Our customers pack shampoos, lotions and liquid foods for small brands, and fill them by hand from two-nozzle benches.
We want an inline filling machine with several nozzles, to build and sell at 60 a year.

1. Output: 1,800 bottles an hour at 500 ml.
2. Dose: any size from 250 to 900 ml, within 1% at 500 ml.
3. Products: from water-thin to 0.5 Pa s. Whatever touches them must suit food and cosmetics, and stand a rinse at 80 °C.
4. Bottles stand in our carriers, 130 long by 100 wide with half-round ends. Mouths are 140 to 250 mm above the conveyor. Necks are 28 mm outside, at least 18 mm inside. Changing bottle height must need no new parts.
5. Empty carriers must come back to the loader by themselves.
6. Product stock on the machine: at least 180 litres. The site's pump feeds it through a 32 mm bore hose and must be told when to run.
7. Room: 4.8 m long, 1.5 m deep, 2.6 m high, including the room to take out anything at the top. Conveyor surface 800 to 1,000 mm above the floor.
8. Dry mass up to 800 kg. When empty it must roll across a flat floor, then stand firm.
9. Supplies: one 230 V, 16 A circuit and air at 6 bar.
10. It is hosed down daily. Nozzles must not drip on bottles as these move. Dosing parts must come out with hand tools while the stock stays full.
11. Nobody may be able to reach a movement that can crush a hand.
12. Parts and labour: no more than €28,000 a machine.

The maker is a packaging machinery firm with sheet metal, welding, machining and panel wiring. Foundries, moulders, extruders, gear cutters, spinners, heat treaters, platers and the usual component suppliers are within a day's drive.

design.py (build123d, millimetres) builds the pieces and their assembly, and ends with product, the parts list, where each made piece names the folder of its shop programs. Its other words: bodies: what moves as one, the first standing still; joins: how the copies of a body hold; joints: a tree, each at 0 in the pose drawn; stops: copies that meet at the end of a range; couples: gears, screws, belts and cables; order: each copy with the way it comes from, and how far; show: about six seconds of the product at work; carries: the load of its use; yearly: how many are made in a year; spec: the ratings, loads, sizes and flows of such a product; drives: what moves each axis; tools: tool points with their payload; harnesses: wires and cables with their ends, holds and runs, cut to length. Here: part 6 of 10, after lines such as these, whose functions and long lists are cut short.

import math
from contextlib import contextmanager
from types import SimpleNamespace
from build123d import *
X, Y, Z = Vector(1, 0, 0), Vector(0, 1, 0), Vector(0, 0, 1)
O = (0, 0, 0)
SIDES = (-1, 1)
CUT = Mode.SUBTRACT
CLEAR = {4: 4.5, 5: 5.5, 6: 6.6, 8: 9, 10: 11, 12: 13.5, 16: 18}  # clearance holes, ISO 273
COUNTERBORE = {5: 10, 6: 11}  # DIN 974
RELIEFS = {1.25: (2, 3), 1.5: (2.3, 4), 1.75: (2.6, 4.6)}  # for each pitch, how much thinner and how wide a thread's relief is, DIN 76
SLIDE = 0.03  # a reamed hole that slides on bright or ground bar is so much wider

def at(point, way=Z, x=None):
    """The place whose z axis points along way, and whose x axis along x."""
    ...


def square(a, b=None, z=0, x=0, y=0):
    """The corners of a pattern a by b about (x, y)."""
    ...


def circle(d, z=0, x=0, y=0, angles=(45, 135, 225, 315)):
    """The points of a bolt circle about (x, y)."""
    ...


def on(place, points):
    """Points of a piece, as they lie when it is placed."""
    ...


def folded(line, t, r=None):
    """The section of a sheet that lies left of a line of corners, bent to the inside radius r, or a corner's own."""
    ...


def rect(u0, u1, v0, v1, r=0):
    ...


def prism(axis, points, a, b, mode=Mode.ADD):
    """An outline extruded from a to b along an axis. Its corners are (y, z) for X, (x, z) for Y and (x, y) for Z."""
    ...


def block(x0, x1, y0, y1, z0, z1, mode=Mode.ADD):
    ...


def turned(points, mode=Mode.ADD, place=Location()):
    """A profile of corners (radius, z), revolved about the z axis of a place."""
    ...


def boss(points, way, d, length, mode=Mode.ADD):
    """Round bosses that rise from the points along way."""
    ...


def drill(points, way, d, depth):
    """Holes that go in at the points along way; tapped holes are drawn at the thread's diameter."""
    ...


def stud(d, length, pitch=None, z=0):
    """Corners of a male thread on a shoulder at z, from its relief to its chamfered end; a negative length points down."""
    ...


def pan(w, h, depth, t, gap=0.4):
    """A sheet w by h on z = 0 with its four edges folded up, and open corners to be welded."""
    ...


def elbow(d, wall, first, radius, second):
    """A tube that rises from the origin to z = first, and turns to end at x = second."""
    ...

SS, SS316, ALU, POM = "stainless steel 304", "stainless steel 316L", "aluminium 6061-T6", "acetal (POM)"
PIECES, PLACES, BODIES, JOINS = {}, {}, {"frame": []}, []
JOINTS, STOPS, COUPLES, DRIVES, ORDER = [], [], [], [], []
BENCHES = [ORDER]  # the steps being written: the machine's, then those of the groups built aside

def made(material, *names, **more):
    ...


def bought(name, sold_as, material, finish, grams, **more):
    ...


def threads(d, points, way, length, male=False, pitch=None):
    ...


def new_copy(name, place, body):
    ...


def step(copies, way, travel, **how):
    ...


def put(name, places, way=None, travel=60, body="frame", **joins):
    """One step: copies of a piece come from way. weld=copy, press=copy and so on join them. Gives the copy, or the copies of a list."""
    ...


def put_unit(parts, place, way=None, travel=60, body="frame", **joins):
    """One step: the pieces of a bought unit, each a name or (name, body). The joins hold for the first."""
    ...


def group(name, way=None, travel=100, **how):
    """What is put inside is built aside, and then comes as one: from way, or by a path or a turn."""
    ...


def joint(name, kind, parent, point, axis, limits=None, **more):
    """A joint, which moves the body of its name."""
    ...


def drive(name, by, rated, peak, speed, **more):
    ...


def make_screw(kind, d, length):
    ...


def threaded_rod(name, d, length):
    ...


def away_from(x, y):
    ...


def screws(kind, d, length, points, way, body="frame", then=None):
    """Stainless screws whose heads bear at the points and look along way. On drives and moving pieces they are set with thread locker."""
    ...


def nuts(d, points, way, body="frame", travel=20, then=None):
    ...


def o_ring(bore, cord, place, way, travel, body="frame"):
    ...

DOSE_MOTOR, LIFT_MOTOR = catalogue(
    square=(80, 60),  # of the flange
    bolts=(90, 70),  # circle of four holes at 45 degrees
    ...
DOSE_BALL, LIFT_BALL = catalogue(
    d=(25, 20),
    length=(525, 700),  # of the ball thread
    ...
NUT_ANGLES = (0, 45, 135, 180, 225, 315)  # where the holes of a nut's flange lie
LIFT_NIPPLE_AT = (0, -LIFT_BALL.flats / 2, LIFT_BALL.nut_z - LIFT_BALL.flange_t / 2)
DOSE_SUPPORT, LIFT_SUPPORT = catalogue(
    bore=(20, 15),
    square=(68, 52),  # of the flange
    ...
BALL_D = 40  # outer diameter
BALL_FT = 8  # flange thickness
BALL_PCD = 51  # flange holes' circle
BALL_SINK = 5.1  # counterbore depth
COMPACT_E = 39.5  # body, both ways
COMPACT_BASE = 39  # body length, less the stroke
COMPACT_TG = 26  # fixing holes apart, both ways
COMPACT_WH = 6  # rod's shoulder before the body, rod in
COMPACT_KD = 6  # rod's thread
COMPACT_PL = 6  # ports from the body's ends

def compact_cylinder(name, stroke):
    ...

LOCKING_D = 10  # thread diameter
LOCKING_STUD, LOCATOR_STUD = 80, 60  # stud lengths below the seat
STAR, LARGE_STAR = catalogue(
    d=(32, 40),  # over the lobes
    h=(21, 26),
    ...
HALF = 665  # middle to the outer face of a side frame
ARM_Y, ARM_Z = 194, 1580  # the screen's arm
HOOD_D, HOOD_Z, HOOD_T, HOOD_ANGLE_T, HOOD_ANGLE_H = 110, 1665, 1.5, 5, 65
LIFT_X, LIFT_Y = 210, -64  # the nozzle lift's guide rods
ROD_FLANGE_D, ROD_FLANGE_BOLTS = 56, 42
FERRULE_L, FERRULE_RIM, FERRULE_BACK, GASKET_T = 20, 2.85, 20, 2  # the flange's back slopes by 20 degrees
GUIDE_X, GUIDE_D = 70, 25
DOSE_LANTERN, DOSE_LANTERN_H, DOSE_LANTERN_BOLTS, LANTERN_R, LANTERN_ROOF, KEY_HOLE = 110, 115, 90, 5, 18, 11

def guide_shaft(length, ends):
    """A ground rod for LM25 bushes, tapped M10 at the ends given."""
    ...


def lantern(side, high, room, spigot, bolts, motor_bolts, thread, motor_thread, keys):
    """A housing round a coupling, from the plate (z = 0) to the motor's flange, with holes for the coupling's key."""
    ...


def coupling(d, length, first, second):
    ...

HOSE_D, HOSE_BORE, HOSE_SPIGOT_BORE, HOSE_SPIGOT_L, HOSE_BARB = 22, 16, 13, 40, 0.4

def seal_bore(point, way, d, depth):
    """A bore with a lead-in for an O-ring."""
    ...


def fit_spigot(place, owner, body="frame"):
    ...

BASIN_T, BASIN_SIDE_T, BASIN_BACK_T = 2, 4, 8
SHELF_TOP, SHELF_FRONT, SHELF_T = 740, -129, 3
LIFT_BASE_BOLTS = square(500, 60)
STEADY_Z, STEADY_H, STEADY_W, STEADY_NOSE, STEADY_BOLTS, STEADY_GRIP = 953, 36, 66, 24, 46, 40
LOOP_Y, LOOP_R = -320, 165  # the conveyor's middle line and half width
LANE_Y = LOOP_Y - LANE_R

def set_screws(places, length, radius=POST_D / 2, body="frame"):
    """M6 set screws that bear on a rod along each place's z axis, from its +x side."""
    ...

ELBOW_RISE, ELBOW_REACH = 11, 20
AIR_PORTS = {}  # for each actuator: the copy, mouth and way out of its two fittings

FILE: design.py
def air_fitting(ways):
    with BuildPart() as part:
        turned([(0, -4), (2.5, -4), (2.5, 0), (4.5, 0), (4.5, 17), (2.5, 17), (2.5, 22), (0, 22)])
        for s in ways:
            boss([(0, 0, ELBOW_RISE)], s * X, 8, 8)
            boss([(6 * s, 0, ELBOW_RISE)], s * X, 11.5, ELBOW_REACH - 6)
            drill([(0, 0, ELBOW_RISE)], s * X, 4, ELBOW_REACH)
        drill([(0, 0, -4)], Z, 2.5, ELBOW_RISE + 5)
    return part.part


def make_air_elbow():
    return air_fitting([1])


def make_air_tee():
    return air_fitting(SIDES)


def air_elbows(name, ports, way, out, body="frame", last=True, swivel=0):
    """The air comes from out, from which the first may be swivelled; tees lead it on to the next actuator."""
    outs = [out.rotate(Axis(O, way), swivel), out]
    fittings = put("Air elbow" if last else "Air tee", [at(port, way, out) for port, out in zip(ports, outs)], way, 10, body)
    AIR_PORTS[name] = [(copy, port + way * ELBOW_RISE + out * ELBOW_REACH, out) for copy, port, out in zip(fittings, ports, outs)]


def compact_ports(place, stroke):
    return on(place, [(0, -COMPACT_E / 2, z) for z in (COMPACT_PL, COMPACT_BASE + stroke - COMPACT_PL)])


# ======================================================================== nozzle lift
LIFT_BASE_T, LIFT_LANTERN, LIFT_LANTERN_H, LIFT_LANTERN_BOLTS = 20, 80, 80, 64
BASE_SEAL, BASE_SEAL_T, BASE_GROOVE = (41, 48), 3, 2  # the foam frame round the hole in the shelf: its half widths
ROD_SCREW_SINK = (20, 6.5)  # the heads of the rods' screws lie in the base, so that the shelf under them is whole
BEARING_CAP_H, V_RING_D, V_RING_H = 12, 28, 6
LIFT_SCREW_Z, LIFT_LEAD = SHELF_TOP + LIFT_SUPPORT.pilot_l + 2, 5

LIFT_COUPLING = (32, 40, LIFT_BALL.drive_d, LIFT_MOTOR.shaft_d)
LIFT_ROD_Z, LIFT_ROD_L, ROD_FLANGE_H = SHELF_TOP + LIFT_BASE_T - 5, 910, 17
CARRIAGE_Z, CARRIAGE_HALF, CARRIAGE_D, CARRIAGE_T = LIFT_SCREW_Z + LIFT_BALL.nut_z, 250, 80, 30
LIFT_BUFFER_T, SCREW_CAP_D, SCREW_CAP_H = 6, 32, 18
LIFT_STROKE = LIFT_BALL.length - LIFT_BUFFER_T - LIFT_BALL.nut_z - LIFT_BALL.nut_l + LIFT_BALL.flange_t  # 200
COLLAR_H, COLLAR_D, SLEEVE_D, SLEEVE_TOP = 15, 45, 40, CARRIAGE_Z - BALL_FT - LIFT_BUFFER_T
STOP_ROD_D, STOP_ROD_L, STOP_ROD_Y, STOP_ROD_IN = 8, 295, LIFT_Y + 29, 16  # their nuts end the locator's rise under the steadies
BAR_Y, BAR_Z, BAR_HALF, BAR_T, BAR_H, BAR_SLOT = -408, CARRIAGE_Z + CARRIAGE_T / 2, 405, 12, 45, 84
LIFT_ARM_T, LIFT_ARM_H, LIFT_ARM_BOLTS, BAR_BOLTS = 20, 40, 20, 24
DOWEL_D, DOWEL_L, DOWEL_IN, ARM_DOWELS = 8, 36, 16, 60  # a nozzle that lands on a bottle puts 4.4 kN on each: 90 MPa
NOZZLE_PITCH = 130
NOZZLE_XS = [(k - 2.5) * NOZZLE_PITCH for k in range(6)]

made(ALU, "Lift base", "Lift lantern", "Rod steady", "Rod flange", "Lift carriage", "Lift arm", "Nozzle bar", "Screw cap", "Bearing cap", "Buffer sleeve")
made("hardened shaft steel", "Lift rod")
made("foam", "Base seal", finish="black rubber")
threaded_rod("Stop rod", STOP_ROD_D, STOP_ROD_L)
bought("Arm dowel", "parallel pin DIN 7 8 m6 x 36, A2", SS, "stainless steel", 14)
bought("Stop collar", "slit clamp collar 25 x 45 x 15 with its M6 screw, holds 8 kN", SS, "stainless steel", 120)
bought("V-ring", "V-ring seal VA-20", "rubber NBR", "black rubber", 2)
bought("Plain bush", "dry-running plain linear bush 25 x 40 x 59, flanged, polymer liner", "aluminium", "aluminium", 140)  # the nozzles' overhang puts 15 N m on each: 1 MPa at its ends
bought("Lift buffer", "polyurethane buffer ring 40 x 26 x 6", "rubber PU", "black rubber", 6)
bought("Cap buffer", "polyurethane buffer ring 32 x 20 x 6", "rubber PU", "black rubber", 4)
bought("Lift coupling", "bellows coupling 4.5 N m, clamp hubs 12 and 14", "aluminium", "aluminium", 60)


def seal_frame(play, high):
    inner, outer = BASE_SEAL[0] + play, BASE_SEAL[1] - play
    with BuildPart(mode=Mode.PRIVATE) as frame:
        prism("Z", rect(-outer, outer, -outer, outer, LANTERN_R + outer - inner), 0, high)
        prism("Z", rect(-inner, inner, -inner, inner, LANTERN_R), 0, high, CUT)
    return frame.part


def make_base_seal():
    return seal_frame(0.25, BASE_SEAL_T)


def make_bearing_cap():
    """Roofs the screw's bearing; the V-ring runs on its top. Origin: in the base's top face."""
    bore, spigot = LIFT_BALL.d / 2 + 1, LIFT_SUPPORT.pilot / 2 - 0.025
    with BuildPart() as cap:
        turned([(bore + 4, -2.5), (spigot, -2.5), (spigot, 0), (25, 0), (25, 5), (V_RING_D / 2 + 3, BEARING_CAP_H), (bore, BEARING_CAP_H), (bore, 2), (bore + 4, 2)])
    return cap.part


def make_v_ring():
    """Origin: under its lip."""
    r = LIFT_BALL.d / 2 - 0.3
    with BuildPart() as ring:
        turned([(r, V_RING_H), (r, 2), (V_RING_D / 2 - 1, -0.2), (V_RING_D / 2, -0.2), (V_RING_D / 2, 0.5), (r + 1.5, 2.5), (V_RING_D / 2, 2.5), (V_RING_D / 2, V_RING_H)])
    return ring.part


def make_lift_base():
    """Origin: on the screw's axis, in its underside."""
    rods = [(s * LIFT_X, 0, LIFT_BASE_T) for s in SIDES]
    with BuildPart() as base:
        block(-265, 265, -55, 55, 0, LIFT_BASE_T)
        add(seal_frame(0, BASE_GROOVE), mode=CUT)
        drill([O], Z, LIFT_SUPPORT.pilot, LIFT_BASE_T)  # FK 15 mount
        drill(circle(LIFT_SUPPORT.bolts), Z, 5, 14)
        drill(square(LIFT_LANTERN_BOLTS) + LIFT_BASE_BOLTS, Z, CLEAR[6], LIFT_BASE_T)
        drill(rods, -Z, CLEAR[10], LIFT_BASE_T)
        drill(rods, -Z, GUIDE_D, 5)
        drill([(x, y, 0) for x, y, _ in rods], Z, *ROD_SCREW_SINK)
    return base.part


def make_lift_lantern():
    with BuildPart() as part:  # servo 60 input
        lantern(LIFT_LANTERN, LIFT_LANTERN_H, 66, LIFT_MOTOR.spigot, LIFT_LANTERN_BOLTS, LIFT_MOTOR.bolts, 6, 5, (35, 58))
    return part.part


def make_lift_coupling():
    with BuildPart() as part:
        coupling(*LIFT_COUPLING)
    return part.part


def make_lift_rod():
    with BuildPart() as rod:
        guide_shaft(LIFT_ROD_L, [(0, Z)])
    return rod.part


def make_rod_steady():
    bolts = [(s * STEADY_BOLTS / 2, -STEADY_NOSE, 0) for s in SIDES]
    with BuildPart() as steady:
        block(-STEADY_W / 2, STEADY_W / 2, -STEADY_NOSE, -LIFT_Y, -STEADY_H / 2, STEADY_H / 2)
        drill([(0, 0, -STEADY_H / 2)], Z, GUIDE_D + SLIDE, STEADY_H)
        drill(bolts, Y, CLEAR[6], STEADY_NOSE - LIFT_Y)
        drill(bolts, Y, COUNTERBORE[6], STEADY_NOSE - LIFT_Y - STEADY_GRIP)
        drill([(0, STOP_ROD_Y - LIFT_Y, -STEADY_H / 2)], Z, CLEAR[10], STEADY_H)
    return steady.part


def make_rod_flange():
    with BuildPart() as flange:
        turned([(0, 0), (0, -ROD_FLANGE_H), (ROD_FLANGE_D / 2, -ROD_FLANGE_H, 2), (ROD_FLANGE_D / 2, 0)])
        drill([O], -Z, GUIDE_D + SLIDE, ROD_FLANGE_H)
        drill(circle(ROD_FLANGE_BOLTS, angles=(0, 180)), -Z, 6, ROD_FLANGE_H)
    return flange.part


def make_stop_collar():
    with BuildPart() as collar:
        turned(rect(GUIDE_D / 2 - 0.01, COLLAR_D / 2, -COLLAR_H / 2, COLLAR_H / 2))
        block(0, COLLAR_D, -0.8, 0.8, -COLLAR_H, COLLAR_H, CUT)
        drill([(17.5, -5, 0)], -Y, 10.5, COLLAR_D)
        add(at((17.5, -5, 0), -Y) * make_screw("Cap screw", 6, 16))
    return collar.part


def make_buffer_sleeve():
    """Stands on the locator and carries the lift's lower buffer, so that the nozzles dive as deep at any bottle height. The tray's reed switch keeps the lift up while the tray is out."""
    with BuildPart() as sleeve:
        turned(rect(GUIDE_D / 2 + 0.15, SLEEVE_D / 2, LOCATOR_Z + LOCATOR_H / 2 - SLEEVE_TOP, 0))
    return sleeve.part


def make_buffer_ring(d, bore):
    with BuildPart() as ring:
        turned(rect(bore / 2, d / 2, 0, LIFT_BUFFER_T))
    return ring.part


def make_screw_cap():
    with BuildPart() as cap:
        turned([(LIFT_BALL.tail_d / 2, 0), (SCREW_CAP_D / 2, 0), (SCREW_CAP_D / 2, SCREW_CAP_H, 5), (0, SCREW_CAP_H), (0, LIFT_BALL.tail_l + 1), (LIFT_BALL.tail_d / 2, LIFT_BALL.tail_l + 1)])
        drill([O], Z, CLEAR[6], SCREW_CAP_H)
    return cap.part


def make_lift_carriage():
    with BuildPart() as carriage:
        block(-CARRIAGE_HALF, CARRIAGE_HALF, -CARRIAGE_D / 2, CARRIAGE_D / 2, 0, CARRIAGE_T)
        drill([O], Z, LIFT_BALL.nut_d, CARRIAGE_T)  # nut housing 20
        drill(circle(LIFT_BALL.bolts, angles=NUT_ANGLES), Z, 6, 19)
        for s in SIDES:  # bush seats LM25
            drill([(s * LIFT_X, 0, 0)], Z, BALL_D, CARRIAGE_T)
            drill(circle(BALL_PCD, x=s * LIFT_X), Z, 5, 17)
            for apart, d, depth in ((LIFT_ARM_BOLTS, 6, 17), (ARM_DOWELS, DOWEL_D, DOWEL_IN + 1)):
                drill([(s * CARRIAGE_HALF, k * apart / 2, CARRIAGE_T / 2) for k in SIDES], -s * X, d, depth)
            for k in SIDES:  # the drill's point behind each dowel
                turned([(0, 0), (DOWEL_D / 2, 0), (0, 0.3 * DOWEL_D)], CUT, at((s * (CARRIAGE_HALF - DOWEL_IN - 1), k * ARM_DOWELS / 2, CARRIAGE_T / 2), -s * X))
    return carriage.part


def make_lift_arm():
    """Origin: beside the guide rod's axis."""
    front = BAR_Y + BAR_T - LIFT_Y
    with BuildPart() as arm:
        block(-LIFT_ARM_T / 2, LIFT_ARM_T / 2, front, CARRIAGE_D / 2, -LIFT_ARM_H / 2, LIFT_ARM_H / 2)
        for apart, d in ((LIFT_ARM_BOLTS, CLEAR[6]), (ARM_DOWELS, DOWEL_D)):
            drill([(-LIFT_ARM_T / 2, s * apart / 2, 0) for s in SIDES], X, d, LIFT_ARM_T)
        drill([(0, front, s * BAR_BOLTS / 2) for s in SIDES], Y, 6, 18)
    return arm.part


def make_nozzle_bar():
    with BuildPart() as bar:
        block(-BAR_HALF, BAR_HALF, 0, BAR_T, -BAR_H / 2, BAR_H / 2)
        for x in NOZZLE_XS:
            prism("Y", rect(x - BAR_SLOT / 2, x + BAR_SLOT / 2, -CLEAR[6] / 2, CLEAR[6] / 2, CLEAR[6] / 2), 0, BAR_T, CUT)
        drill([(x, 0, z) for x, z, _ in square(2 * CARRIAGE_HALF + LIFT_ARM_T, BAR_BOLTS)], Y, CLEAR[6], BAR_T)
    return bar.part


# ======================================================================== shut-off nozzles
NOZZLE_Z, SPACER_H, SPACER_D, SPACER_FLANGE = 1283, 68, 40, 7  # NOZZLE_Z: the air cylinder's lower face
SPACER_WAIST, SPACER_CONE, SPACER_TAIL, SPACER_ROOM, SPACER_HOLE = 30, (36, 50), (15, 32), 14, 8.5
COMPACT_BOLTS = [(s * COMPACT_TG / 2, -s * COMPACT_TG / 2, 0) for s in SIDES]  # two screws on a diagonal hold a compact cylinder
WINDOW_W, WINDOW_R, WINDOW_ZS = 22, 6.5, (38, 60)  # for the spanners on the cylinder's rod and the stem's lock nut; it also shows a leaking stem seal
NOZZLE_HEAD_D, NOZZLE_HEAD_H, NOZZLE_D, NOZZLE_L, INLET_DROP = 32, 45, 20, 120, 28
NOZZLE_NECK, NOZZLE_BORE, BORE_END = 18, 14.5, 18
NECK_SEAT, NECK_GROOVE, NECK_SCREW_Z = 20, 16, 10  # the neck turns in the spacer until the inlet looks at its hose; a set screw in its groove locks it
TIP_THREAD, FINE_PITCH, TIP_SEAL = (16, 12), 1.5, (13.5, 1.5)  # the thread's diameter and length
TIP_D, TIP_BORE, TIP_L = 12, 10, 72
STEM_D, STEM_HOLE, PLUG_D, STEM_SEAL, PLUG_SEAL, PLUG_SEAL_Z = 8, 8.3, 4, (8, 2), (7.5, 1.5), 2.8
NOZZLE_STROKE, OVERTRAVEL = 10, 1  # the air cylinder has so much stroke left when the plug is on its seat
PLUG_STROKE = NOZZLE_STROKE - OVERTRAVEL
SEAL_SEAT, SEAL_ROOM, STEM_GUIDE_L = 11.4, 2.6, 10  # the O-ring lies under a guide, which the spacer holds in
STEM_END, PLUG_NECK = 28, 10  # where the thin rod is welded on: to the stem, above the tip's shoulder, and to the plug
HEAD_Z = NOZZLE_Z - SPACER_H
TIP_Z, STEM_TOP = HEAD_Z - NOZZLE_L, NOZZLE_Z - COMPACT_WH - OVERTRAVEL + 10
STEM_THREAD, STEM_THREAD_L, STEM_CONE = COMPACT_KD, 17, 4  # for the cylinder's rod and its lock nut
INLET_SEAT = 11  # from the nozzle's axis

made(ALU, "Nozzle spacer", finish="#4a4446 paint", threads=threads(6, [(0, BAR_Y - LANE_Y, BAR_Z - HEAD_Z)], -Y, 20))
made(SS316, "Nozzle body", threads=threads(TIP_THREAD[0], [(0, 0, -NOZZLE_L)], Z, TIP_THREAD[1] + 3, pitch=FINE_PITCH))
made(SS316, "Nozzle tip", threads=threads(TIP_THREAD[0], [O], Z, TIP_THREAD[1], True, FINE_PITCH))
made(SS316, "Nozzle stem", threads=threads(STEM_THREAD, [(0, 0, STEM_TOP - TIP_Z - STEM_END)], -Z, STEM_THREAD_L, True))
made(SS316, "Plug rod", "Nozzle plug")
made("PTFE", "Stem guide")
compact_cylinder("Nozzle cylinder", NOZZLE_STROKE)


def make_nozzle_spacer():
    """Holds the air cylinder above the nozzle's head (z = 0); its tail is clamped to the bar."""
    half, under = COMPACT_E / 2, SPACER_H - SPACER_FLANGE
    with BuildPart() as spacer:
        turned([(0, 0), (SPACER_D / 2, 0), (SPACER_D / 2, SPACER_CONE[0]), (SPACER_WAIST / 2, SPACER_CONE[1]), (SPACER_WAIST / 2, under), (0, under)])
        prism("Z", rect(-half, half, -half, half, 4), under, SPACER_H)
        block(-SPACER_TAIL[0] / 2, SPACER_TAIL[0] / 2, 0, BAR_Y - LANE_Y, 0, SPACER_TAIL[1])
        fillet(spacer.edges().filter_by(Axis.Z).filter_by(lambda e: e.center().Z < SPACER_TAIL[1] and 0 < round(e.center().Y) < SPACER_D / 2), 7.5)
        drill(COMPACT_BOLTS, Z, COUNTERBORE[5], under)  # flutes for the screws
        drill(COMPACT_BOLTS, Z, CLEAR[5], SPACER_H)
        drill([O], Z, NECK_SEAT, NOZZLE_NECK)
        drill([(0, 0, NECK_SCREW_Z)], X, 6, SPACER_D)
        drill([O], Z, SPACER_HOLE, SPACER_H)
        drill([(0, 0, SPACER_H)], -Z, SPACER_ROOM, SPACER_H - WINDOW_ZS[1] + 2)
        drill([(0, BAR_Y - LANE_Y, BAR_Z - HEAD_Z)], -Y, 6, 20)
        prism("Y", rect(-WINDOW_W / 2, WINDOW_W / 2, *WINDOW_ZS, WINDOW_R), -SPACER_D, SPACER_D, CUT)
    return spacer.part


def make_nozzle_body():
    """Origin: the head's shoulder."""
    r, mouth = NECK_SEAT / 2 - 0.025, [(0, 0, -NOZZLE_L)]
    neck = [(r, 0), (r, NOZZLE_NECK - 1), (r - 1, NOZZLE_NECK)]
    with BuildPart() as body:
        turned([(0, -NOZZLE_L), (NOZZLE_D / 2, -NOZZLE_L), (NOZZLE_D / 2, -NOZZLE_HEAD_H), (NOZZLE_HEAD_D / 2, 6 - NOZZLE_HEAD_H), (NOZZLE_HEAD_D / 2, 0), *neck, (0, NOZZLE_NECK)])
        turned(rect(NECK_GROOVE / 2, NECK_SEAT / 2, NECK_SCREW_Z - 3.1, NECK_SCREW_Z + 3.1), CUT)
        turned([(0, -NOZZLE_L), (NOZZLE_BORE / 2, -NOZZLE_L), (NOZZLE_BORE / 2, -BORE_END), (0, NOZZLE_BORE / 2 * math.tan(math.radians(20)) - BORE_END)], CUT)
        drill(mouth, Z, TIP_THREAD[0], TIP_THREAD[1] + 3)
        drill(mouth, Z, TIP_THREAD[0] + 0.2, RELIEFS[FINE_PITCH][1])  # for the tip's O-ring
        drill(mouth, Z, STEM_HOLE, NOZZLE_L + NOZZLE_NECK)
        seal_bore((0, 0, NOZZLE_NECK), -Z, SEAL_SEAT, STEM_GUIDE_L + SEAL_ROOM)
        drill([(0, 0, -INLET_DROP)], Y, HOSE_SPIGOT_BORE, NOZZLE_HEAD_D)
        drill([(0, INLET_SEAT, -INLET_DROP)], Y, HOSE_BORE, NOZZLE_HEAD_D)
    return body.part


def make_nozzle_tip():
    """Its O-ring lies in the thread's relief. Behind the seat a cone of 15 degrees leads the plug's O-ring into the bore."""
    bore, top = TIP_BORE / 2, TIP_THREAD[1]
    with BuildPart() as tip:
        turned([(bore, top - 2), (bore, 1.4 - TIP_L), (bore + 0.3, 0.3 - TIP_L), (bore + 0.6, -TIP_L), (TIP_D / 2, -TIP_L), (TIP_D / 2, -20), (NOZZLE_D / 2, -10), (NOZZLE_D / 2, 0), *stud(*TIP_THREAD, FINE_PITCH), (bore + 1, top)])
        for s in SIDES:
            block(s * 9, s * NOZZLE_D, -NOZZLE_D, NOZZLE_D, -14, -2, CUT)  # flats for a spanner
    return tip.part


def make_nozzle_stem():
    """Its thread passes the fitted O-ring, of 7.4 bore, without touching; a cone of 14 degrees then spreads the ring."""
    r, thread, top = STEM_D / 2, STEM_THREAD / 2, STEM_TOP - TIP_Z - STEM_END
    run_out = top - STEM_THREAD_L - 3
    with BuildPart() as stem:
        turned([(0, 0), (PLUG_D / 2 + 0.5, 0), (r, STEM_CONE), (r, run_out - STEM_CONE), (thread, run_out), (thread, top - 0.7), (thread - 0.7, top), (0, top)])
    return stem.part


def make_stem_guide():
    r = SEAL_SEAT / 2 - 0.025
    with BuildPart() as guide:
        turned([(STEM_D / 2 + 0.025, 0), (r, 0), (r, STEM_GUIDE_L - 0.3), (r - 0.3, STEM_GUIDE_L), (STEM_D / 2 + 0.025, STEM_GUIDE_L)])
    return guide.part


def make_plug_rod():
    """Origin: as the plug's."""
    with BuildPart() as rod:
        boss([(0, 0, PLUG_NECK)], Z, PLUG_D, TIP_L + STEM_END - PLUG_NECK)
    return rod.part


def make_nozzle_plug():
    """Its cone is drawn up against the tip's seat, with its O-ring in the bore. It opens downward.
    Air of 6 bar shuts it with 245 N, of which the seals take 60 and 3 bar of product 10. Origin: the tip's end."""
    r, seat, land, top = TIP_D / 2 - 0.1, TIP_BORE / 2 + 0.6, TIP_BORE / 2 - 0.1, PLUG_SEAL_Z + 2
    with BuildPart() as plug:
        turned([(0, -2), (r, -2), (r, seat - r), (land, seat - land), (land, top), (PLUG_D / 2, top + land - PLUG_D / 2), (PLUG_D / 2, PLUG_NECK), (0, PLUG_NECK)])
        turned(rect(PLUG_SEAL[0] / 2, r, PLUG_SEAL_Z - 1, PLUG_SEAL_Z + 1), CUT)
    return plug.part


def fit_nozzle(k, x):
    here, plug = lambda z, y=0: Vector(x, LANE_Y + y, z), f"plug {k}"
    place = at(here(NOZZLE_Z + COMPACT_BASE + NOZZLE_STROKE), -Z)
    with group(f"nozzle {k}", path=[[0, -25, 0], [0, 0, 250]]):
        body = put("Nozzle body", here(HEAD_Z), body="lift")
        fit_spigot(at(here(HEAD_Z - INLET_DROP, INLET_SEAT), Y), body, "lift")
        o_ring(*STEM_SEAL, here(HEAD_Z + NOZZLE_NECK - STEM_GUIDE_L - SEAL_ROOM / 2), Z, 20, "lift")
        put("Stem guide", at(here(HEAD_Z + NOZZLE_NECK), -Z), Z, 20, "lift")
        put("Nozzle spacer", here(HEAD_Z), Z, 30, "lift")
        set_screws([Pos(here(HEAD_Z + NECK_SCREW_Z))], 12, NECK_GROOVE / 2, "lift")
        cylinder = [new_copy("Nozzle cylinder body", place, "lift"), new_copy("Nozzle cylinder rod", place * Pos(0, 0, OVERTRAVEL), plug)]
        step(cylinder, Z, 30)
        screws("Cap screw", 5, 16, on(Pos(here(NOZZLE_Z - SPACER_FLANGE)), COMPACT_BOLTS), -Z, "lift", then=away_from(x, LANE_Y))
        with group(f"tip {k}", -Z, 30):
            put("Nozzle tip", here(TIP_Z), body="lift")
            o_ring(*TIP_SEAL, here(TIP_Z + TIP_SEAL[1] / 2), Z, 15, "lift")
        nuts(STEM_THREAD, [here(NOZZLE_Z - COMPACT_WH - OVERTRAVEL)], -Z, plug, 8, then=lambda p: [(0, -SPACER_D, 0)])
        with group(f"stem and plug {k}", -Z, 280):  # welded and straightened; screwed in by hand until it seats, and locked through the window with the plug open
            rod = put("Plug rod", here(TIP_Z - TIP_L), body=plug)
            put("Nozzle plug", here(TIP_Z - TIP_L), -Z, 20, plug, weld=rod)
            put("Nozzle stem", here(TIP_Z + STEM_END), Z, 20, plug, weld=rod)
            o_ring(*PLUG_SEAL, here(TIP_Z - TIP_L + PLUG_SEAL_Z), Z, 280, plug)
        air_elbows(plug, compact_ports(place, NOZZLE_STROKE), Y, X, "lift", last=k == 1)
    put("Star knob", at((x, BAR_Y + BAR_T, BAR_Z), Y), Y, 40, "lift")
    joint(plug, "slide", "lift", here(NOZZLE_Z), -Z, (0, PLUG_STROKE))
    drive(plug, cylinder, 245, 295, 100)  # shutting and opening, at 6 bar


# ======================================================================== neck locator and drip tray
LOCATOR_Z, LOCATOR_H, LOCATOR_X, LOCATOR_DROP, LOCATOR_RISE = 1122, 55, 443, 50, 100  # the tray passes 140 to 290 above the chain
REAR_BAR_Y, REAR_BAR_T, LOCATOR_BLOCK, LOCATOR_BOLTS = LIFT_Y + 18, 20, 40, 38
GUIDE_BLOCK_W, GUIDE_BLOCK_D, GUIDE_BLOCK_CORNER, GUIDE_BLOCK_X = 64, 38, 18, 22  # its screws stand on one side of the rod, its lever as far on the other
SLIT_Y, SLIT_W = -20, 2  # from the bar
LOCATOR_ROD_D, FRONT_BAR_Y, FRONT_BAR_T, FRONT_BAR_Z, FRONT_BAR_H, LUG_W = 20, -560, 12, 1043, 60, 60
COMB_X, COMB_Z, COMB_STROKE, ROD_SPACER_L, ROD_HOLE = 440, 1066, 25, 8, 14
COMB_SPACER_L = 32  # the comb's bar stops 26 behind the front bar, which leaves room for a finger
COMB_BAR_Y, COMB_BAR_T, COMB_BAR_H = FRONT_BAR_Y + COMPACT_WH + COMB_SPACER_L, 12, 30
COMB_HALF, COMB_T, NECK_D, COMB_SCREWS = 400, 6, 28, (-390, 0, 390)
TRAY_Y, TRAY_Z, TRAY_W, TRAY_H, TRAY_T, TRAY_STROKE, TRAY_CLEAR = -385, 1072, 80, 26, 2, 50, 100
TRAY_SLIDER_W, TRAY_SLIDER_L, TRAY_SLIDER_H, TRAY_BOLTS = 40, 50, 48, [(s * 15, 16) for s in SIDES]
TRAY_HALF, TRAY_SLIDER_BORE, TRAY_BRACKET_T = LOCATOR_X - TRAY_SLIDER_W / 2, LOCATOR_ROD_D + 0.25, 4
TRAY_CYLINDER_Y = TRAY_Y + TRAY_W / 2 + ROD_SPACER_L + COMPACT_WH  # its front face
BRACE_W, BRACE_FOOT = 40, 16
SPOUT_D, SPOUT_WALL, SPOUT_X, SPOUT_R, SPOUT_DROP = 12, 1, -390, 30, 150  # drains the tray between the lanes, through the middle cover into the basin
SPOUT_Z, SPOUT_IN = 6.5, 2 * TRAY_T  # it is let into the rear fold, with its bore 0.5 under the tray's floor
SPOUT_Y = TRAY_Y + TRAY_W / 2 - SPOUT_IN
SPOUT_REACH, SPOUT_SLOT = LOOP_Y + TRAY_STROKE / 2 - SPOUT_Y, (30, TRAY_STROKE + 40)  # its mouth stays over the cover's slot
REED_L, REED_W, REED_H, REED_LEAD = 24, 5.2, 4.5, (0, 9, 8)

made(ALU, "Rear bar", "Guide block", "End block", "Front bar", "Comb bar")
made(SS, "Locator rod", "Rod spacer", "Comb spacer", "Drip tray", "Tray spout", "Tray brace", "Tray bracket")
made(POM, "Neck comb", "Tray slider")
compact_cylinder("Comb cylinder", COMB_STROKE)
compact_cylinder("Tray cylinder", TRAY_STROKE)
bought("Reed switch", "cylinder switch for a T-groove, 24 V PNP, with clamp screw and lead", "PA6", "black plastic", 3)


def rear_bar_bolts():
    return [(s * x, REAR_BAR_T, k * LOCATOR_BOLTS / 2) for s in SIDES for k in SIDES for x in (LIFT_X - GUIDE_BLOCK_X, LOCATOR_X)]


def make_rear_bar():
    half = LOCATOR_X + LOCATOR_BLOCK / 2
    with BuildPart() as bar:
        block(-half, half, 0, REAR_BAR_T, -LOCATOR_H / 2, LOCATOR_H / 2)
        drill(rear_bar_bolts(), -Y, CLEAR[6], REAR_BAR_T)
        drill([(s * (LIFT_X + GUIDE_BLOCK_X), 0, 0) for s in SIDES], Y, LOCKING_D, REAR_BAR_T)
        drill([(s * 22, REAR_BAR_T / 2, -LOCATOR_H / 2) for s in SIDES], Z, 6, 17)
        drill([(s * LIFT_X, STOP_ROD_Y - REAR_BAR_Y, -LOCATOR_H / 2) for s in SIDES], Z, STOP_ROD_D, STOP_ROD_IN + 3)
    return bar.part


def make_guide_block():
    """A slit clamp. Its lever draws it shut with 6 kN, and it then holds 3 kN on the rod: the two bear the lift's peak of 4.2 kN. Origin: behind the rod, in the face that lies on the bar."""
    rod, half, front = LIFT_Y - REAR_BAR_Y, GUIDE_BLOCK_W / 2, -GUIDE_BLOCK_D
    with BuildPart() as part:
        prism("Z", [(-half, 0), (-half, front + GUIDE_BLOCK_CORNER), (GUIDE_BLOCK_CORNER - half, front), (half, front), (half, 0)], -LOCATOR_H / 2, LOCATOR_H / 2)
        drill([(0, rod, -LOCATOR_H / 2)], Z, GUIDE_D + SLIDE, LOCATOR_H)
        block(0, half, SLIT_Y - SLIT_W, SLIT_Y, -LOCATOR_H / 2, LOCATOR_H / 2, CUT)
        drill([(GUIDE_BLOCK_X, 0, 0)], -Y, CLEAR[LOCKING_D], GUIDE_BLOCK_D)
        drill([(-GUIDE_BLOCK_X, 0, s * LOCATOR_BOLTS / 2) for s in SIDES], -Y, 6, 19)
    return part.part


def make_end_block():
    with BuildPart() as part:
        block(-LOCATOR_BLOCK / 2, LOCATOR_BLOCK / 2, -LOCATOR_BLOCK, 0, -LOCATOR_H / 2, LOCATOR_H / 2)
        drill([O], -Y, LOCATOR_ROD_D + SLIDE, LOCATOR_BLOCK)
        drill([(0, -LOCATOR_BLOCK / 2, 0)], X, 8, LOCATOR_BLOCK)
        drill([(0, 0, s * LOCATOR_BOLTS / 2) for s in SIDES], -Y, 6, 19)
    return part.part


def make_locator_rod():
    with BuildPart() as rod:
        boss([O], Z, LOCATOR_ROD_D, REAR_BAR_Y - FRONT_BAR_Y - FRONT_BAR_T)
        drill([O], Z, 8, 18)
    return rod.part


def make_front_bar():
    """Origin: the middle of its lower front edge."""
    inner, outer, top = LOCATOR_X - LUG_W / 2, LOCATOR_X + LUG_W / 2, LOCATOR_Z - FRONT_BAR_Z + 24
    half = [(outer, 0, 3), (outer, top, 12), (inner, top, 12), (inner, FRONT_BAR_H, 5)]
    with BuildPart() as bar:
        prism("Y", half + [(-x, z, r) for x, z, r in half[::-1]], 0, FRONT_BAR_T)
        for s in SIDES:
            drill([(s * LOCATOR_X, 0, LOCATOR_Z - FRONT_BAR_Z)], Y, CLEAR[8], FRONT_BAR_T)
            drill([(s * COMB_X, 0, COMB_Z - FRONT_BAR_Z)], Y, ROD_HOLE, FRONT_BAR_T)
            for d, depth in ((CLEAR[5], FRONT_BAR_T), (COUNTERBORE[5], 5)):
                drill([(s * COMB_X + x, FRONT_BAR_T, COMB_Z - FRONT_BAR_Z + z) for x, z, _ in COMPACT_BOLTS], -Y, d, depth)
    return bar.part


def rod_spacer(length):
    with BuildPart() as spacer:
        turned(rect(CLEAR[6] / 2, 6, 0, length))
    return spacer.part


def make_rod_spacer():
    return rod_spacer(ROD_SPACER_L)


def make_comb_spacer():
    return rod_spacer(COMB_SPACER_L)


def make_comb_bar():
    with BuildPart() as bar:
        block(-COMB_X - 12, COMB_X + 12, 0, COMB_BAR_T, -COMB_BAR_H / 2, COMB_BAR_H / 2)
        drill([(s * COMB_X, 0, 0) for s in SIDES], Y, CLEAR[6], COMB_BAR_T)
        drill([(x, COMB_BAR_T / 2, -COMB_BAR_H / 2) for x in COMB_SCREWS], Z, 5, 14)
    return bar.part


def make_neck_comb():
    """Six vees of 90 degrees, which centre the necks under the nozzles at the end of the stroke."""
    lane = LANE_Y - COMB_STROKE - COMB_BAR_Y
    root, edge = lane - NECK_D / math.sqrt(2), lane + 4.5
    vees = [p for x in NOZZLE_XS[::-1] for p in ((x + edge - root, edge, 3), (x, root, 6), (x - edge + root, edge, 3))]
    with BuildPart() as comb:
        prism("Z", [(-COMB_HALF, 0), (COMB_HALF, 0), (COMB_HALF, edge, 10), *vees, (-COMB_HALF, edge, 10)], -COMB_T, 0)
        drill([(x, COMB_BAR_T / 2, 0) for x in COMB_SCREWS], -Z, CLEAR[5], COMB_T)
    return comb.part


def make_tray_slider():
    with BuildPart() as slider:
        prism("Y", rect(-TRAY_SLIDER_W / 2, TRAY_SLIDER_W / 2, -TRAY_SLIDER_H / 2, TRAY_SLIDER_H / 2, 2), -TRAY_SLIDER_L / 2, TRAY_SLIDER_L / 2)
        drill([(0, -TRAY_SLIDER_L / 2, 0)], Y, TRAY_SLIDER_BORE, TRAY_SLIDER_L)
        drill([(-TRAY_SLIDER_W / 2, y, z) for y, z in TRAY_BOLTS], X, 5, 19)
    return slider.part


def make_drip_tray():
    """Origin: the middle of its underside. Its ends rise to the sliders, a tab at the rear to the cylinder's rod."""
    rod = LOCATOR_Z - TRAY_Z
    with BuildPart() as tray:
        pan(2 * TRAY_HALF, TRAY_W, TRAY_H, TRAY_T)
        for s in SIDES:
            block(s * (TRAY_HALF - TRAY_T), s * TRAY_HALF, -TRAY_SLIDER_L / 2, TRAY_SLIDER_L / 2, TRAY_H, rod + TRAY_SLIDER_H / 2)
        block(-30, 30, TRAY_W / 2 - TRAY_T, TRAY_W / 2, TRAY_H, rod + 12)
        drill([(-TRAY_HALF, y, rod + z) for y, z in TRAY_BOLTS], X, CLEAR[5], 2 * TRAY_HALF)
        drill([(0, 0, rod)], Y, CLEAR[6], TRAY_W)
        turned([(0, 0), (SPOUT_D / 2, 0), (SPOUT_D / 2, SPOUT_IN), (0, SPOUT_IN + 0.3 * SPOUT_D)], CUT, at((SPOUT_X, TRAY_W / 2, SPOUT_Z), -Y))  # the spout's seat, with the drill's point
    return tray.part


def make_tray_spout():
    with BuildPart() as tube:
        elbow(SPOUT_D, SPOUT_WALL, SPOUT_REACH, SPOUT_R, SPOUT_DROP)
    return tube.part


def make_tray_brace():
    """A strut from the tray's tab to the front of its floor. Origin: as the tray's."""
    wall, rod = TRAY_W / 2 - TRAY_T, LOCATOR_Z - TRAY_Z
    with BuildPart() as brace:
        prism("X", folded([(3 - wall, TRAY_T), (BRACE_FOOT - wall, TRAY_T), (wall, rod - 12), (wall, rod + 12)], TRAY_T), -BRACE_W / 2, BRACE_W / 2)
        drill([(0, 0, rod)], Y, CLEAR[6], TRAY_W)
    return brace.part


def make_tray_bracket():
    """Origin: the middle of the cylinder's front face."""
    under, bar = -LOCATOR_H / 2 - TRAY_BRACKET_T, REAR_BAR_Y - TRAY_CYLINDER_Y
    with BuildPart() as bracket:
        prism("X", folded([(-TRAY_BRACKET_T, 22), (-TRAY_BRACKET_T, under), (bar + REAR_BAR_T, under)], TRAY_BRACKET_T, 5), -32, 32)
        drill([O], -Y, ROD_HOLE, TRAY_BRACKET_T)
        drill([(x, 0, z) for x, z, _ in COMPACT_BOLTS], -Y, CLEAR[5], TRAY_BRACKET_T)
        drill([(s * 22, bar + REAR_BAR_T / 2, under) for s in SIDES], Z, CLEAR[6], TRAY_BRACKET_T)
        drill([(0, LIFT_Y - TRAY_CYLINDER_Y, under)], Z, LIFT_BALL.d + 6, TRAY_BRACKET_T)
    return bracket.part


def make_reed_switch():
    """Lies along y on the floor of its groove."""
    with BuildPart() as switch:
        block(-REED_W / 2, REED_W / 2, -REED_L / 2, REED_L / 2, 0, REED_H)
        boss([REED_LEAD], -Z, REED_W - 0.4, REED_LEAD[2])
        drill([(0, -REED_LEAD[1], REED_H)], -Z, 2.5, 1)
    return switch.part


def fit_reed_switch(place, cylinder, side):
    """In the groove on that side of a compact cylinder, where it tells that the rod is in."""
    seat = place * at(side * (COMPACT_E / 2 - REED_H) + Z * (2 * COMPACT_PL + REED_L / 2 + 1), side, Z.cross(side))
    put("Reed switch", seat, seat.z_axis.direction, 20, "locator", clamp=cylinder)


def fit_locator():
    here = lambda x, y: Vector(x, y, LOCATOR_Z)
    stop_rods = [Vector(s * LIFT_X, STOP_ROD_Y) for s in SIDES]
    with group("locator", Z, 900):
        put("Rear bar", here(0, REAR_BAR_Y), body="locator")
        put("Stop rod", [at(p + Z * (LOCATOR_Z - LOCATOR_H / 2 + STOP_ROD_IN), -Z) for p in stop_rods], -Z, 20, "locator")  # with thread locker
        blocks = put("Guide block", [at(here(s * LIFT_X, REAR_BAR_Y), s * Z, s * X) for s in SIDES], -Y, 20, "locator")
        put("End block", [at(here(s * LOCATOR_X, REAR_BAR_Y), s * Z, s * X) for s in SIDES], -Y, 20, "locator")
        screws("Cap screw", 6, 35, on(Pos(here(0, REAR_BAR_Y)), rear_bar_bolts()), Y, "locator")
        put("Locator rod", [at(here(s * LOCATOR_X, FRONT_BAR_Y + FRONT_BAR_T), Y) for s in SIDES], -Y, 60, "locator")
        for s in SIDES:
            put("Large star knob", at(here(s * (LOCATOR_X + LOCATOR_ROD_D / 2 + LARGE_STAR.stud), REAR_BAR_Y - LOCATOR_BLOCK / 2), s * X), s * X, 30, "locator")
        put("Tray bracket", here(0, TRAY_CYLINDER_Y), -Z, 20, "locator")
        screws("Cap screw", 6, 16, [here(s * 22, REAR_BAR_Y + REAR_BAR_T / 2) - Z * (LOCATOR_H / 2 + TRAY_BRACKET_T) for s in SIDES], -Z, "locator")
        place = at(here(0, TRAY_CYLINDER_Y + COMPACT_BASE + TRAY_STROKE), -Y, Z)
        pusher = put_unit(["Tray cylinder body", ("Tray cylinder rod", "tray")], place, Y, 30, "locator")
        screws("Button screw", 5, 12, [here(x, TRAY_CYLINDER_Y - TRAY_BRACKET_T) + Z * z for x, z, _ in COMPACT_BOLTS], -Y, "locator")
        air_elbows("tray", compact_ports(place, TRAY_STROKE), X, Y.rotate(Axis.X, -20), "locator")
        fit_reed_switch(place, pusher[0], Y)
        put("Rod spacer", at(here(0, TRAY_Y + TRAY_W / 2), Y), -Y, 20, "tray")
        with group("drip tray", -Y, 220):
            tray = put("Drip tray", (0, TRAY_Y, TRAY_Z), body="tray")
            put("Tray brace", (0, TRAY_Y, TRAY_Z), Z, 80, "tray", weld=tray)
            put("Tray spout", at((SPOUT_X, SPOUT_Y, TRAY_Z + SPOUT_Z), Y, -Z), Y, 20, "tray", weld=tray)
            for s in SIDES:
                put("Tray slider", at(here(s * LOCATOR_X, TRAY_Y), Z, s * X), s * X, 20, "tray")
                screws("Button screw", 5, 16, [here(s * (TRAY_HALF - TRAY_T), TRAY_Y + y) + Z * z for y, z in TRAY_BOLTS], -s * X, "tray")
        screws("Button screw", 6, 20, [here(0, TRAY_Y + TRAY_W / 2 - 2 * TRAY_T)], -Y, "tray")
        with group("neck comb", -Y, 120):
            put("Front bar", (0, FRONT_BAR_Y, FRONT_BAR_Z), body="locator")
            for s in SIDES:
                place = at((s * COMB_X, FRONT_BAR_Y - COMPACT_BASE - COMB_STROKE, COMB_Z), Y, -X)
                cylinder = put_unit(["Comb cylinder body", ("Comb cylinder rod", "comb")], place, -Y, 30, "locator")
                screws("Cap screw", 5, 16, [(s * COMB_X + x, FRONT_BAR_Y + FRONT_BAR_T - 5, COMB_Z + z) for x, z, _ in COMPACT_BOLTS], Y, "locator")
                air_elbows("right comb" if s > 0 else "left comb", compact_ports(place, COMB_STROKE), -Z, -s * X, "locator", swivel=s * 50)
            fit_reed_switch(place, cylinder[0], -X)
            put("Comb spacer", [at((s * COMB_X, COMB_BAR_Y, COMB_Z), -Y) for s in SIDES], Y, 20, "comb")
            put("Comb bar", (0, COMB_BAR_Y, COMB_Z), Y, 20, "comb")
            screws("Cap screw", 6, 55, [(s * COMB_X, COMB_BAR_Y + COMB_BAR_T, COMB_Z) for s in SIDES], Y, "comb")
            put("Neck comb", (0, COMB_BAR_Y, COMB_Z - COMB_BAR_H / 2), Y, 30, "comb")
            screws("Button screw", 5, 16, [(x, COMB_BAR_Y + COMB_BAR_T / 2, COMB_Z - COMB_BAR_H / 2 - COMB_T) for x in COMB_SCREWS], -Z, "comb")
        screws("Button screw", 8, 25, [here(s * LOCATOR_X, FRONT_BAR_Y) for s in SIDES], -Y, "locator")
    put("Locator lever", [at(here(s * (LIFT_X + GUIDE_BLOCK_X), REAR_BAR_Y - GUIDE_BLOCK_D), -Y, s * X) for s in SIDES], -Y, LOCATOR_STUD + 10, "locator")
    nuts(STOP_ROD_D, [p + Z * (STEADY_Z - STEADY_H / 2 - LOCATOR_RISE) for p in stop_rods], -Z, "locator", 25)  # with thread locker
    stop_nut = BENCHES[-1][-1]["put"][0]
    joint("locator", "slide", "frame", here(0, LIFT_Y), Z, (-LOCATOR_DROP, LOCATOR_RISE), holds_by=[blocks[0], "Lift rod-1"], after={"lift": LIFT_STROKE})  # two clamps hold it, of which one is named
    joint("comb", "slide", "locator", (0, COMB_BAR_Y, COMB_Z), Y, (0, COMB_STROKE))
    joint("tray", "slide", "locator", here(0, TRAY_Y), -Y, (0, TRAY_STROKE), after={"lift": TRAY_CLEAR})
    STOPS.extend([{"joint": "locator", "at": -LOCATOR_DROP, "between": [blocks[0], "Stop collar-1"]}, {"joint": "locator", "at": LOCATOR_RISE, "between": [stop_nut, "Rod steady-1"]}])
    drive("comb", cylinder, 490, 590, 150)  # the force of both cylinders, of which one is named
    drive("tray", pusher, 245, 295, 200)

def fit_lift():
    here = lambda z, x=0: Vector(x, LIFT_Y, z)
    rods, base_top, motor_z = (-LIFT_X, LIFT_X), SHELF_TOP + LIFT_BASE_T, SHELF_TOP - LIFT_LANTERN_H
    with group("nozzle lift", Z, 300):
        base = put("Lift base", here(SHELF_TOP))
        put("Base seal", here(SHELF_TOP + BASE_GROOVE - BASE_SEAL_T), -Z, glue=base)
        put_unit(["Lift support housing", ("Lift support inner", "lift screw")], here(LIFT_SCREW_Z), -Z)
        screws("Cap screw", 5, 25, circle(LIFT_SUPPORT.bolts, SHELF_TOP - LIFT_SUPPORT.flange_t, 0, LIFT_Y), -Z)
        put("Bearing cap", here(base_top), Z, glue=base)
        lip = put("V-ring", here(base_top + BEARING_CAP_H), Z, body="lift screw")  # bedded in sealant, which fills the ball groove under it
        shafts = put("Lift rod", [here(LIFT_ROD_Z, x) for x in rods], Z)
        screws("Button screw", 10, 25, [here(SHELF_TOP + ROD_SCREW_SINK[1], x) for x in rods], -Z)
        put("Rod steady", [here(STEADY_Z, x) for x in rods], Z, 800)
        for x, shaft in zip(rods, shafts):
            put("Stop collar", here(LOCATOR_Z - LOCATOR_H / 2 - LOCATOR_DROP - COLLAR_H / 2, x), Z, 700, clamp=shaft)
        fit_locator()
        sleeves = put("Buffer sleeve", [here(SLEEVE_TOP, x) for x in rods], Z, 700, "locator")
        buffers = [put("Lift buffer", here(SLEEVE_TOP, x), Z, 700, "locator", glue=sleeve) for x, sleeve in zip(rods, sleeves)]
        with group("carriage", Z, 1000):
            carriage = put("Lift carriage", here(CARRIAGE_Z), body="lift")
            bushes = put("Plain bush", [here(CARRIAGE_Z, x) for x in rods], -Z, 70, "lift")
            screws("Cap screw", 5, 16, [p for x in rods for p in circle(BALL_PCD, CARRIAGE_Z - BALL_FT + BALL_SINK, x, LIFT_Y)], -Z, "lift")
            with group("lift ball screw", -Z, 280):
                screw, nut = put_unit([("Lift ball screw", "lift screw"), ("Lift ball nut", "lift")], here(LIFT_SCREW_Z))
                put("Grease nipple", Pos(here(LIFT_SCREW_Z)) * at(LIFT_NIPPLE_AT, -Y, -Z), -Y, 30, "lift")  # it looks down and to the front
            screws("Cap screw", 6, 25, circle(LIFT_BALL.bolts, CARRIAGE_Z - LIFT_BALL.flange_t, 0, LIFT_Y, NUT_ANGLES), -Z, "lift")
            for s in SIDES:
                put("Lift arm", here(BAR_Z, s * (CARRIAGE_HALF + LIFT_ARM_T / 2)), s * X, 20, "lift")
                face = here(BAR_Z, s * (CARRIAGE_HALF + LIFT_ARM_T))
                put("Arm dowel", [at(face + Y * k * ARM_DOWELS / 2, -s * X) for k in SIDES], s * X, DOWEL_L + 5, "lift", press=carriage)
                screws("Cap screw", 6, 30, [face + Y * k * LIFT_ARM_BOLTS / 2 for k in SIDES], s * X, "lift")
            put("Nozzle bar", (0, BAR_Y, BAR_Z), -Y, 20, "lift")
            screws("Cap screw", 6, 25, on(at((0, BAR_Y, BAR_Z), Y), square(2 * CARRIAGE_HALF + LIFT_ARM_T, BAR_BOLTS)), -Y, "lift")
        top_buffer = put("Cap buffer", here(LIFT_SCREW_Z + LIFT_BALL.length - LIFT_BUFFER_T), Z, 30, "lift screw", press=screw)
        put("Screw cap", here(LIFT_SCREW_Z + LIFT_BALL.length), Z, 30, "lift screw")
        screws("Button screw", 6, 16, [here(LIFT_SCREW_Z + LIFT_BALL.length + SCREW_CAP_H)], Z, "lift screw")
        put("Lift lock nut", at(here(LIFT_SCREW_Z - LIFT_SUPPORT.inner_l), -Z), -Z, 50, "lift screw")
        clutch = put("Lift coupling", at(here(LIFT_SCREW_Z - LIFT_BALL.journal_l - 2), -Z), -Z, 40, "lift screw", clamp=screw)
        put("Lift lantern", at(here(SHELF_TOP), -Z, Y), -Z, 90)  # its key holes look along the dry room
        screws("Cap screw", 6, 30, square(LIFT_LANTERN_BOLTS, z=base_top, y=LIFT_Y), Z)
        motor = put_unit(["Lift motor housing", ("Lift motor shaft", "lift screw")], at(here(motor_z), Z, -Y), -Z)
        screws("Cap screw", 5, 16, circle(LIFT_MOTOR.bolts, motor_z - LIFT_MOTOR.flange_t, 0, LIFT_Y), -Z, then=away_from(0, LIFT_Y))
        JOINS.extend([[clutch, motor[1], "clamp"], [lip, screw, "press"]])
    screws("Cap screw", 6, 30, on(Pos(here(base_top)), LIFT_BASE_BOLTS), Z, then=lambda p: [(p.X / 5, 0, 190)])  # with thread sealant
    steadies = [Vector(x + s * STEADY_BOLTS / 2, 0, STEADY_Z) for x in rods for s in SIDES]
    screws("Cap screw", 6, 50, [p - Y * STEADY_GRIP for p in steadies], -Y, then=lambda p: [(0, -50, 0)])
    nuts(6, [p + Y * BASIN_T for p in steadies], Y, then=lambda p: [(0, 0, -100)])
    put("Rod flange", [here(HOOD_Z + HOOD_T, x) for x in rods], Z, 30)
    joint("lift", "slide", "frame", here(CARRIAGE_Z), Z, (-LOCATOR_DROP, LIFT_STROKE), after={"locator": -LOCATOR_DROP})
    joint("lift screw", "hinge", "frame", here(LIFT_SCREW_Z), Z)
    STOPS.extend([{"joint": "lift", "at": -LOCATOR_DROP, "between": [bushes[0], buffers[0]]}, {"joint": "lift", "at": LIFT_STROKE, "between": [nut, top_buffer]}])
    COUPLES.append({"follows": "lift screw", "drive": "lift", "ratio": -360 / LIFT_LEAD, "between": [screw, nut], "unit": True})
    drive("lift", motor, 1400, 4200, 200, brake=True)  # 1.27 N m x 0.9 x 2 pi / 5 mm, at 2400 rpm
    for k, x in enumerate(NOZZLE_XS, 1):
        fit_nozzle(k, x)


# ======================================================================== screen box
BOX_W, BOX_H, BOX_D, BOX_R, BOX_T, BOX_TILT = 270, 238, 150, 20, 2, 5
BOX_AT = Vector(864, 98, 1400)  # the middle of its face
BOX_OUT = (-Y).rotate(Axis.X, -BOX_TILT)
BOX = at(BOX_AT, BOX_OUT)
SCREEN_UP, BUTTON_DOWN, BUTTON_PITCH = 26, 79, 66
BOX_POSTS = square(BOX_W - 26, BOX_H - 26)
BOX_SEAL_T, BOX_SEAL_W, BOX_SEAL_GAP = 5, 5.5, 3.3  # the posts stop the cover so far from the band's edge
ARM_R, ARM_DROP, ARM_WALL = 75, 85, 3
ARM_BACK = (BOX_AT.Y - ARM_Y) / math.cos(math.radians(BOX_TILT)) + (BOX_H - BOX_T) / 2 * math.tan(math.radians(BOX_TILT))  # where the arm passes the box's roof
ARM_START = HALF + 2 * FERRULE_L + GASKET_T

made(SS, "Box band", "Box face", "Box cover", "Box post", "Screen arm")
made("foam", "Box seal", finish="black rubber")
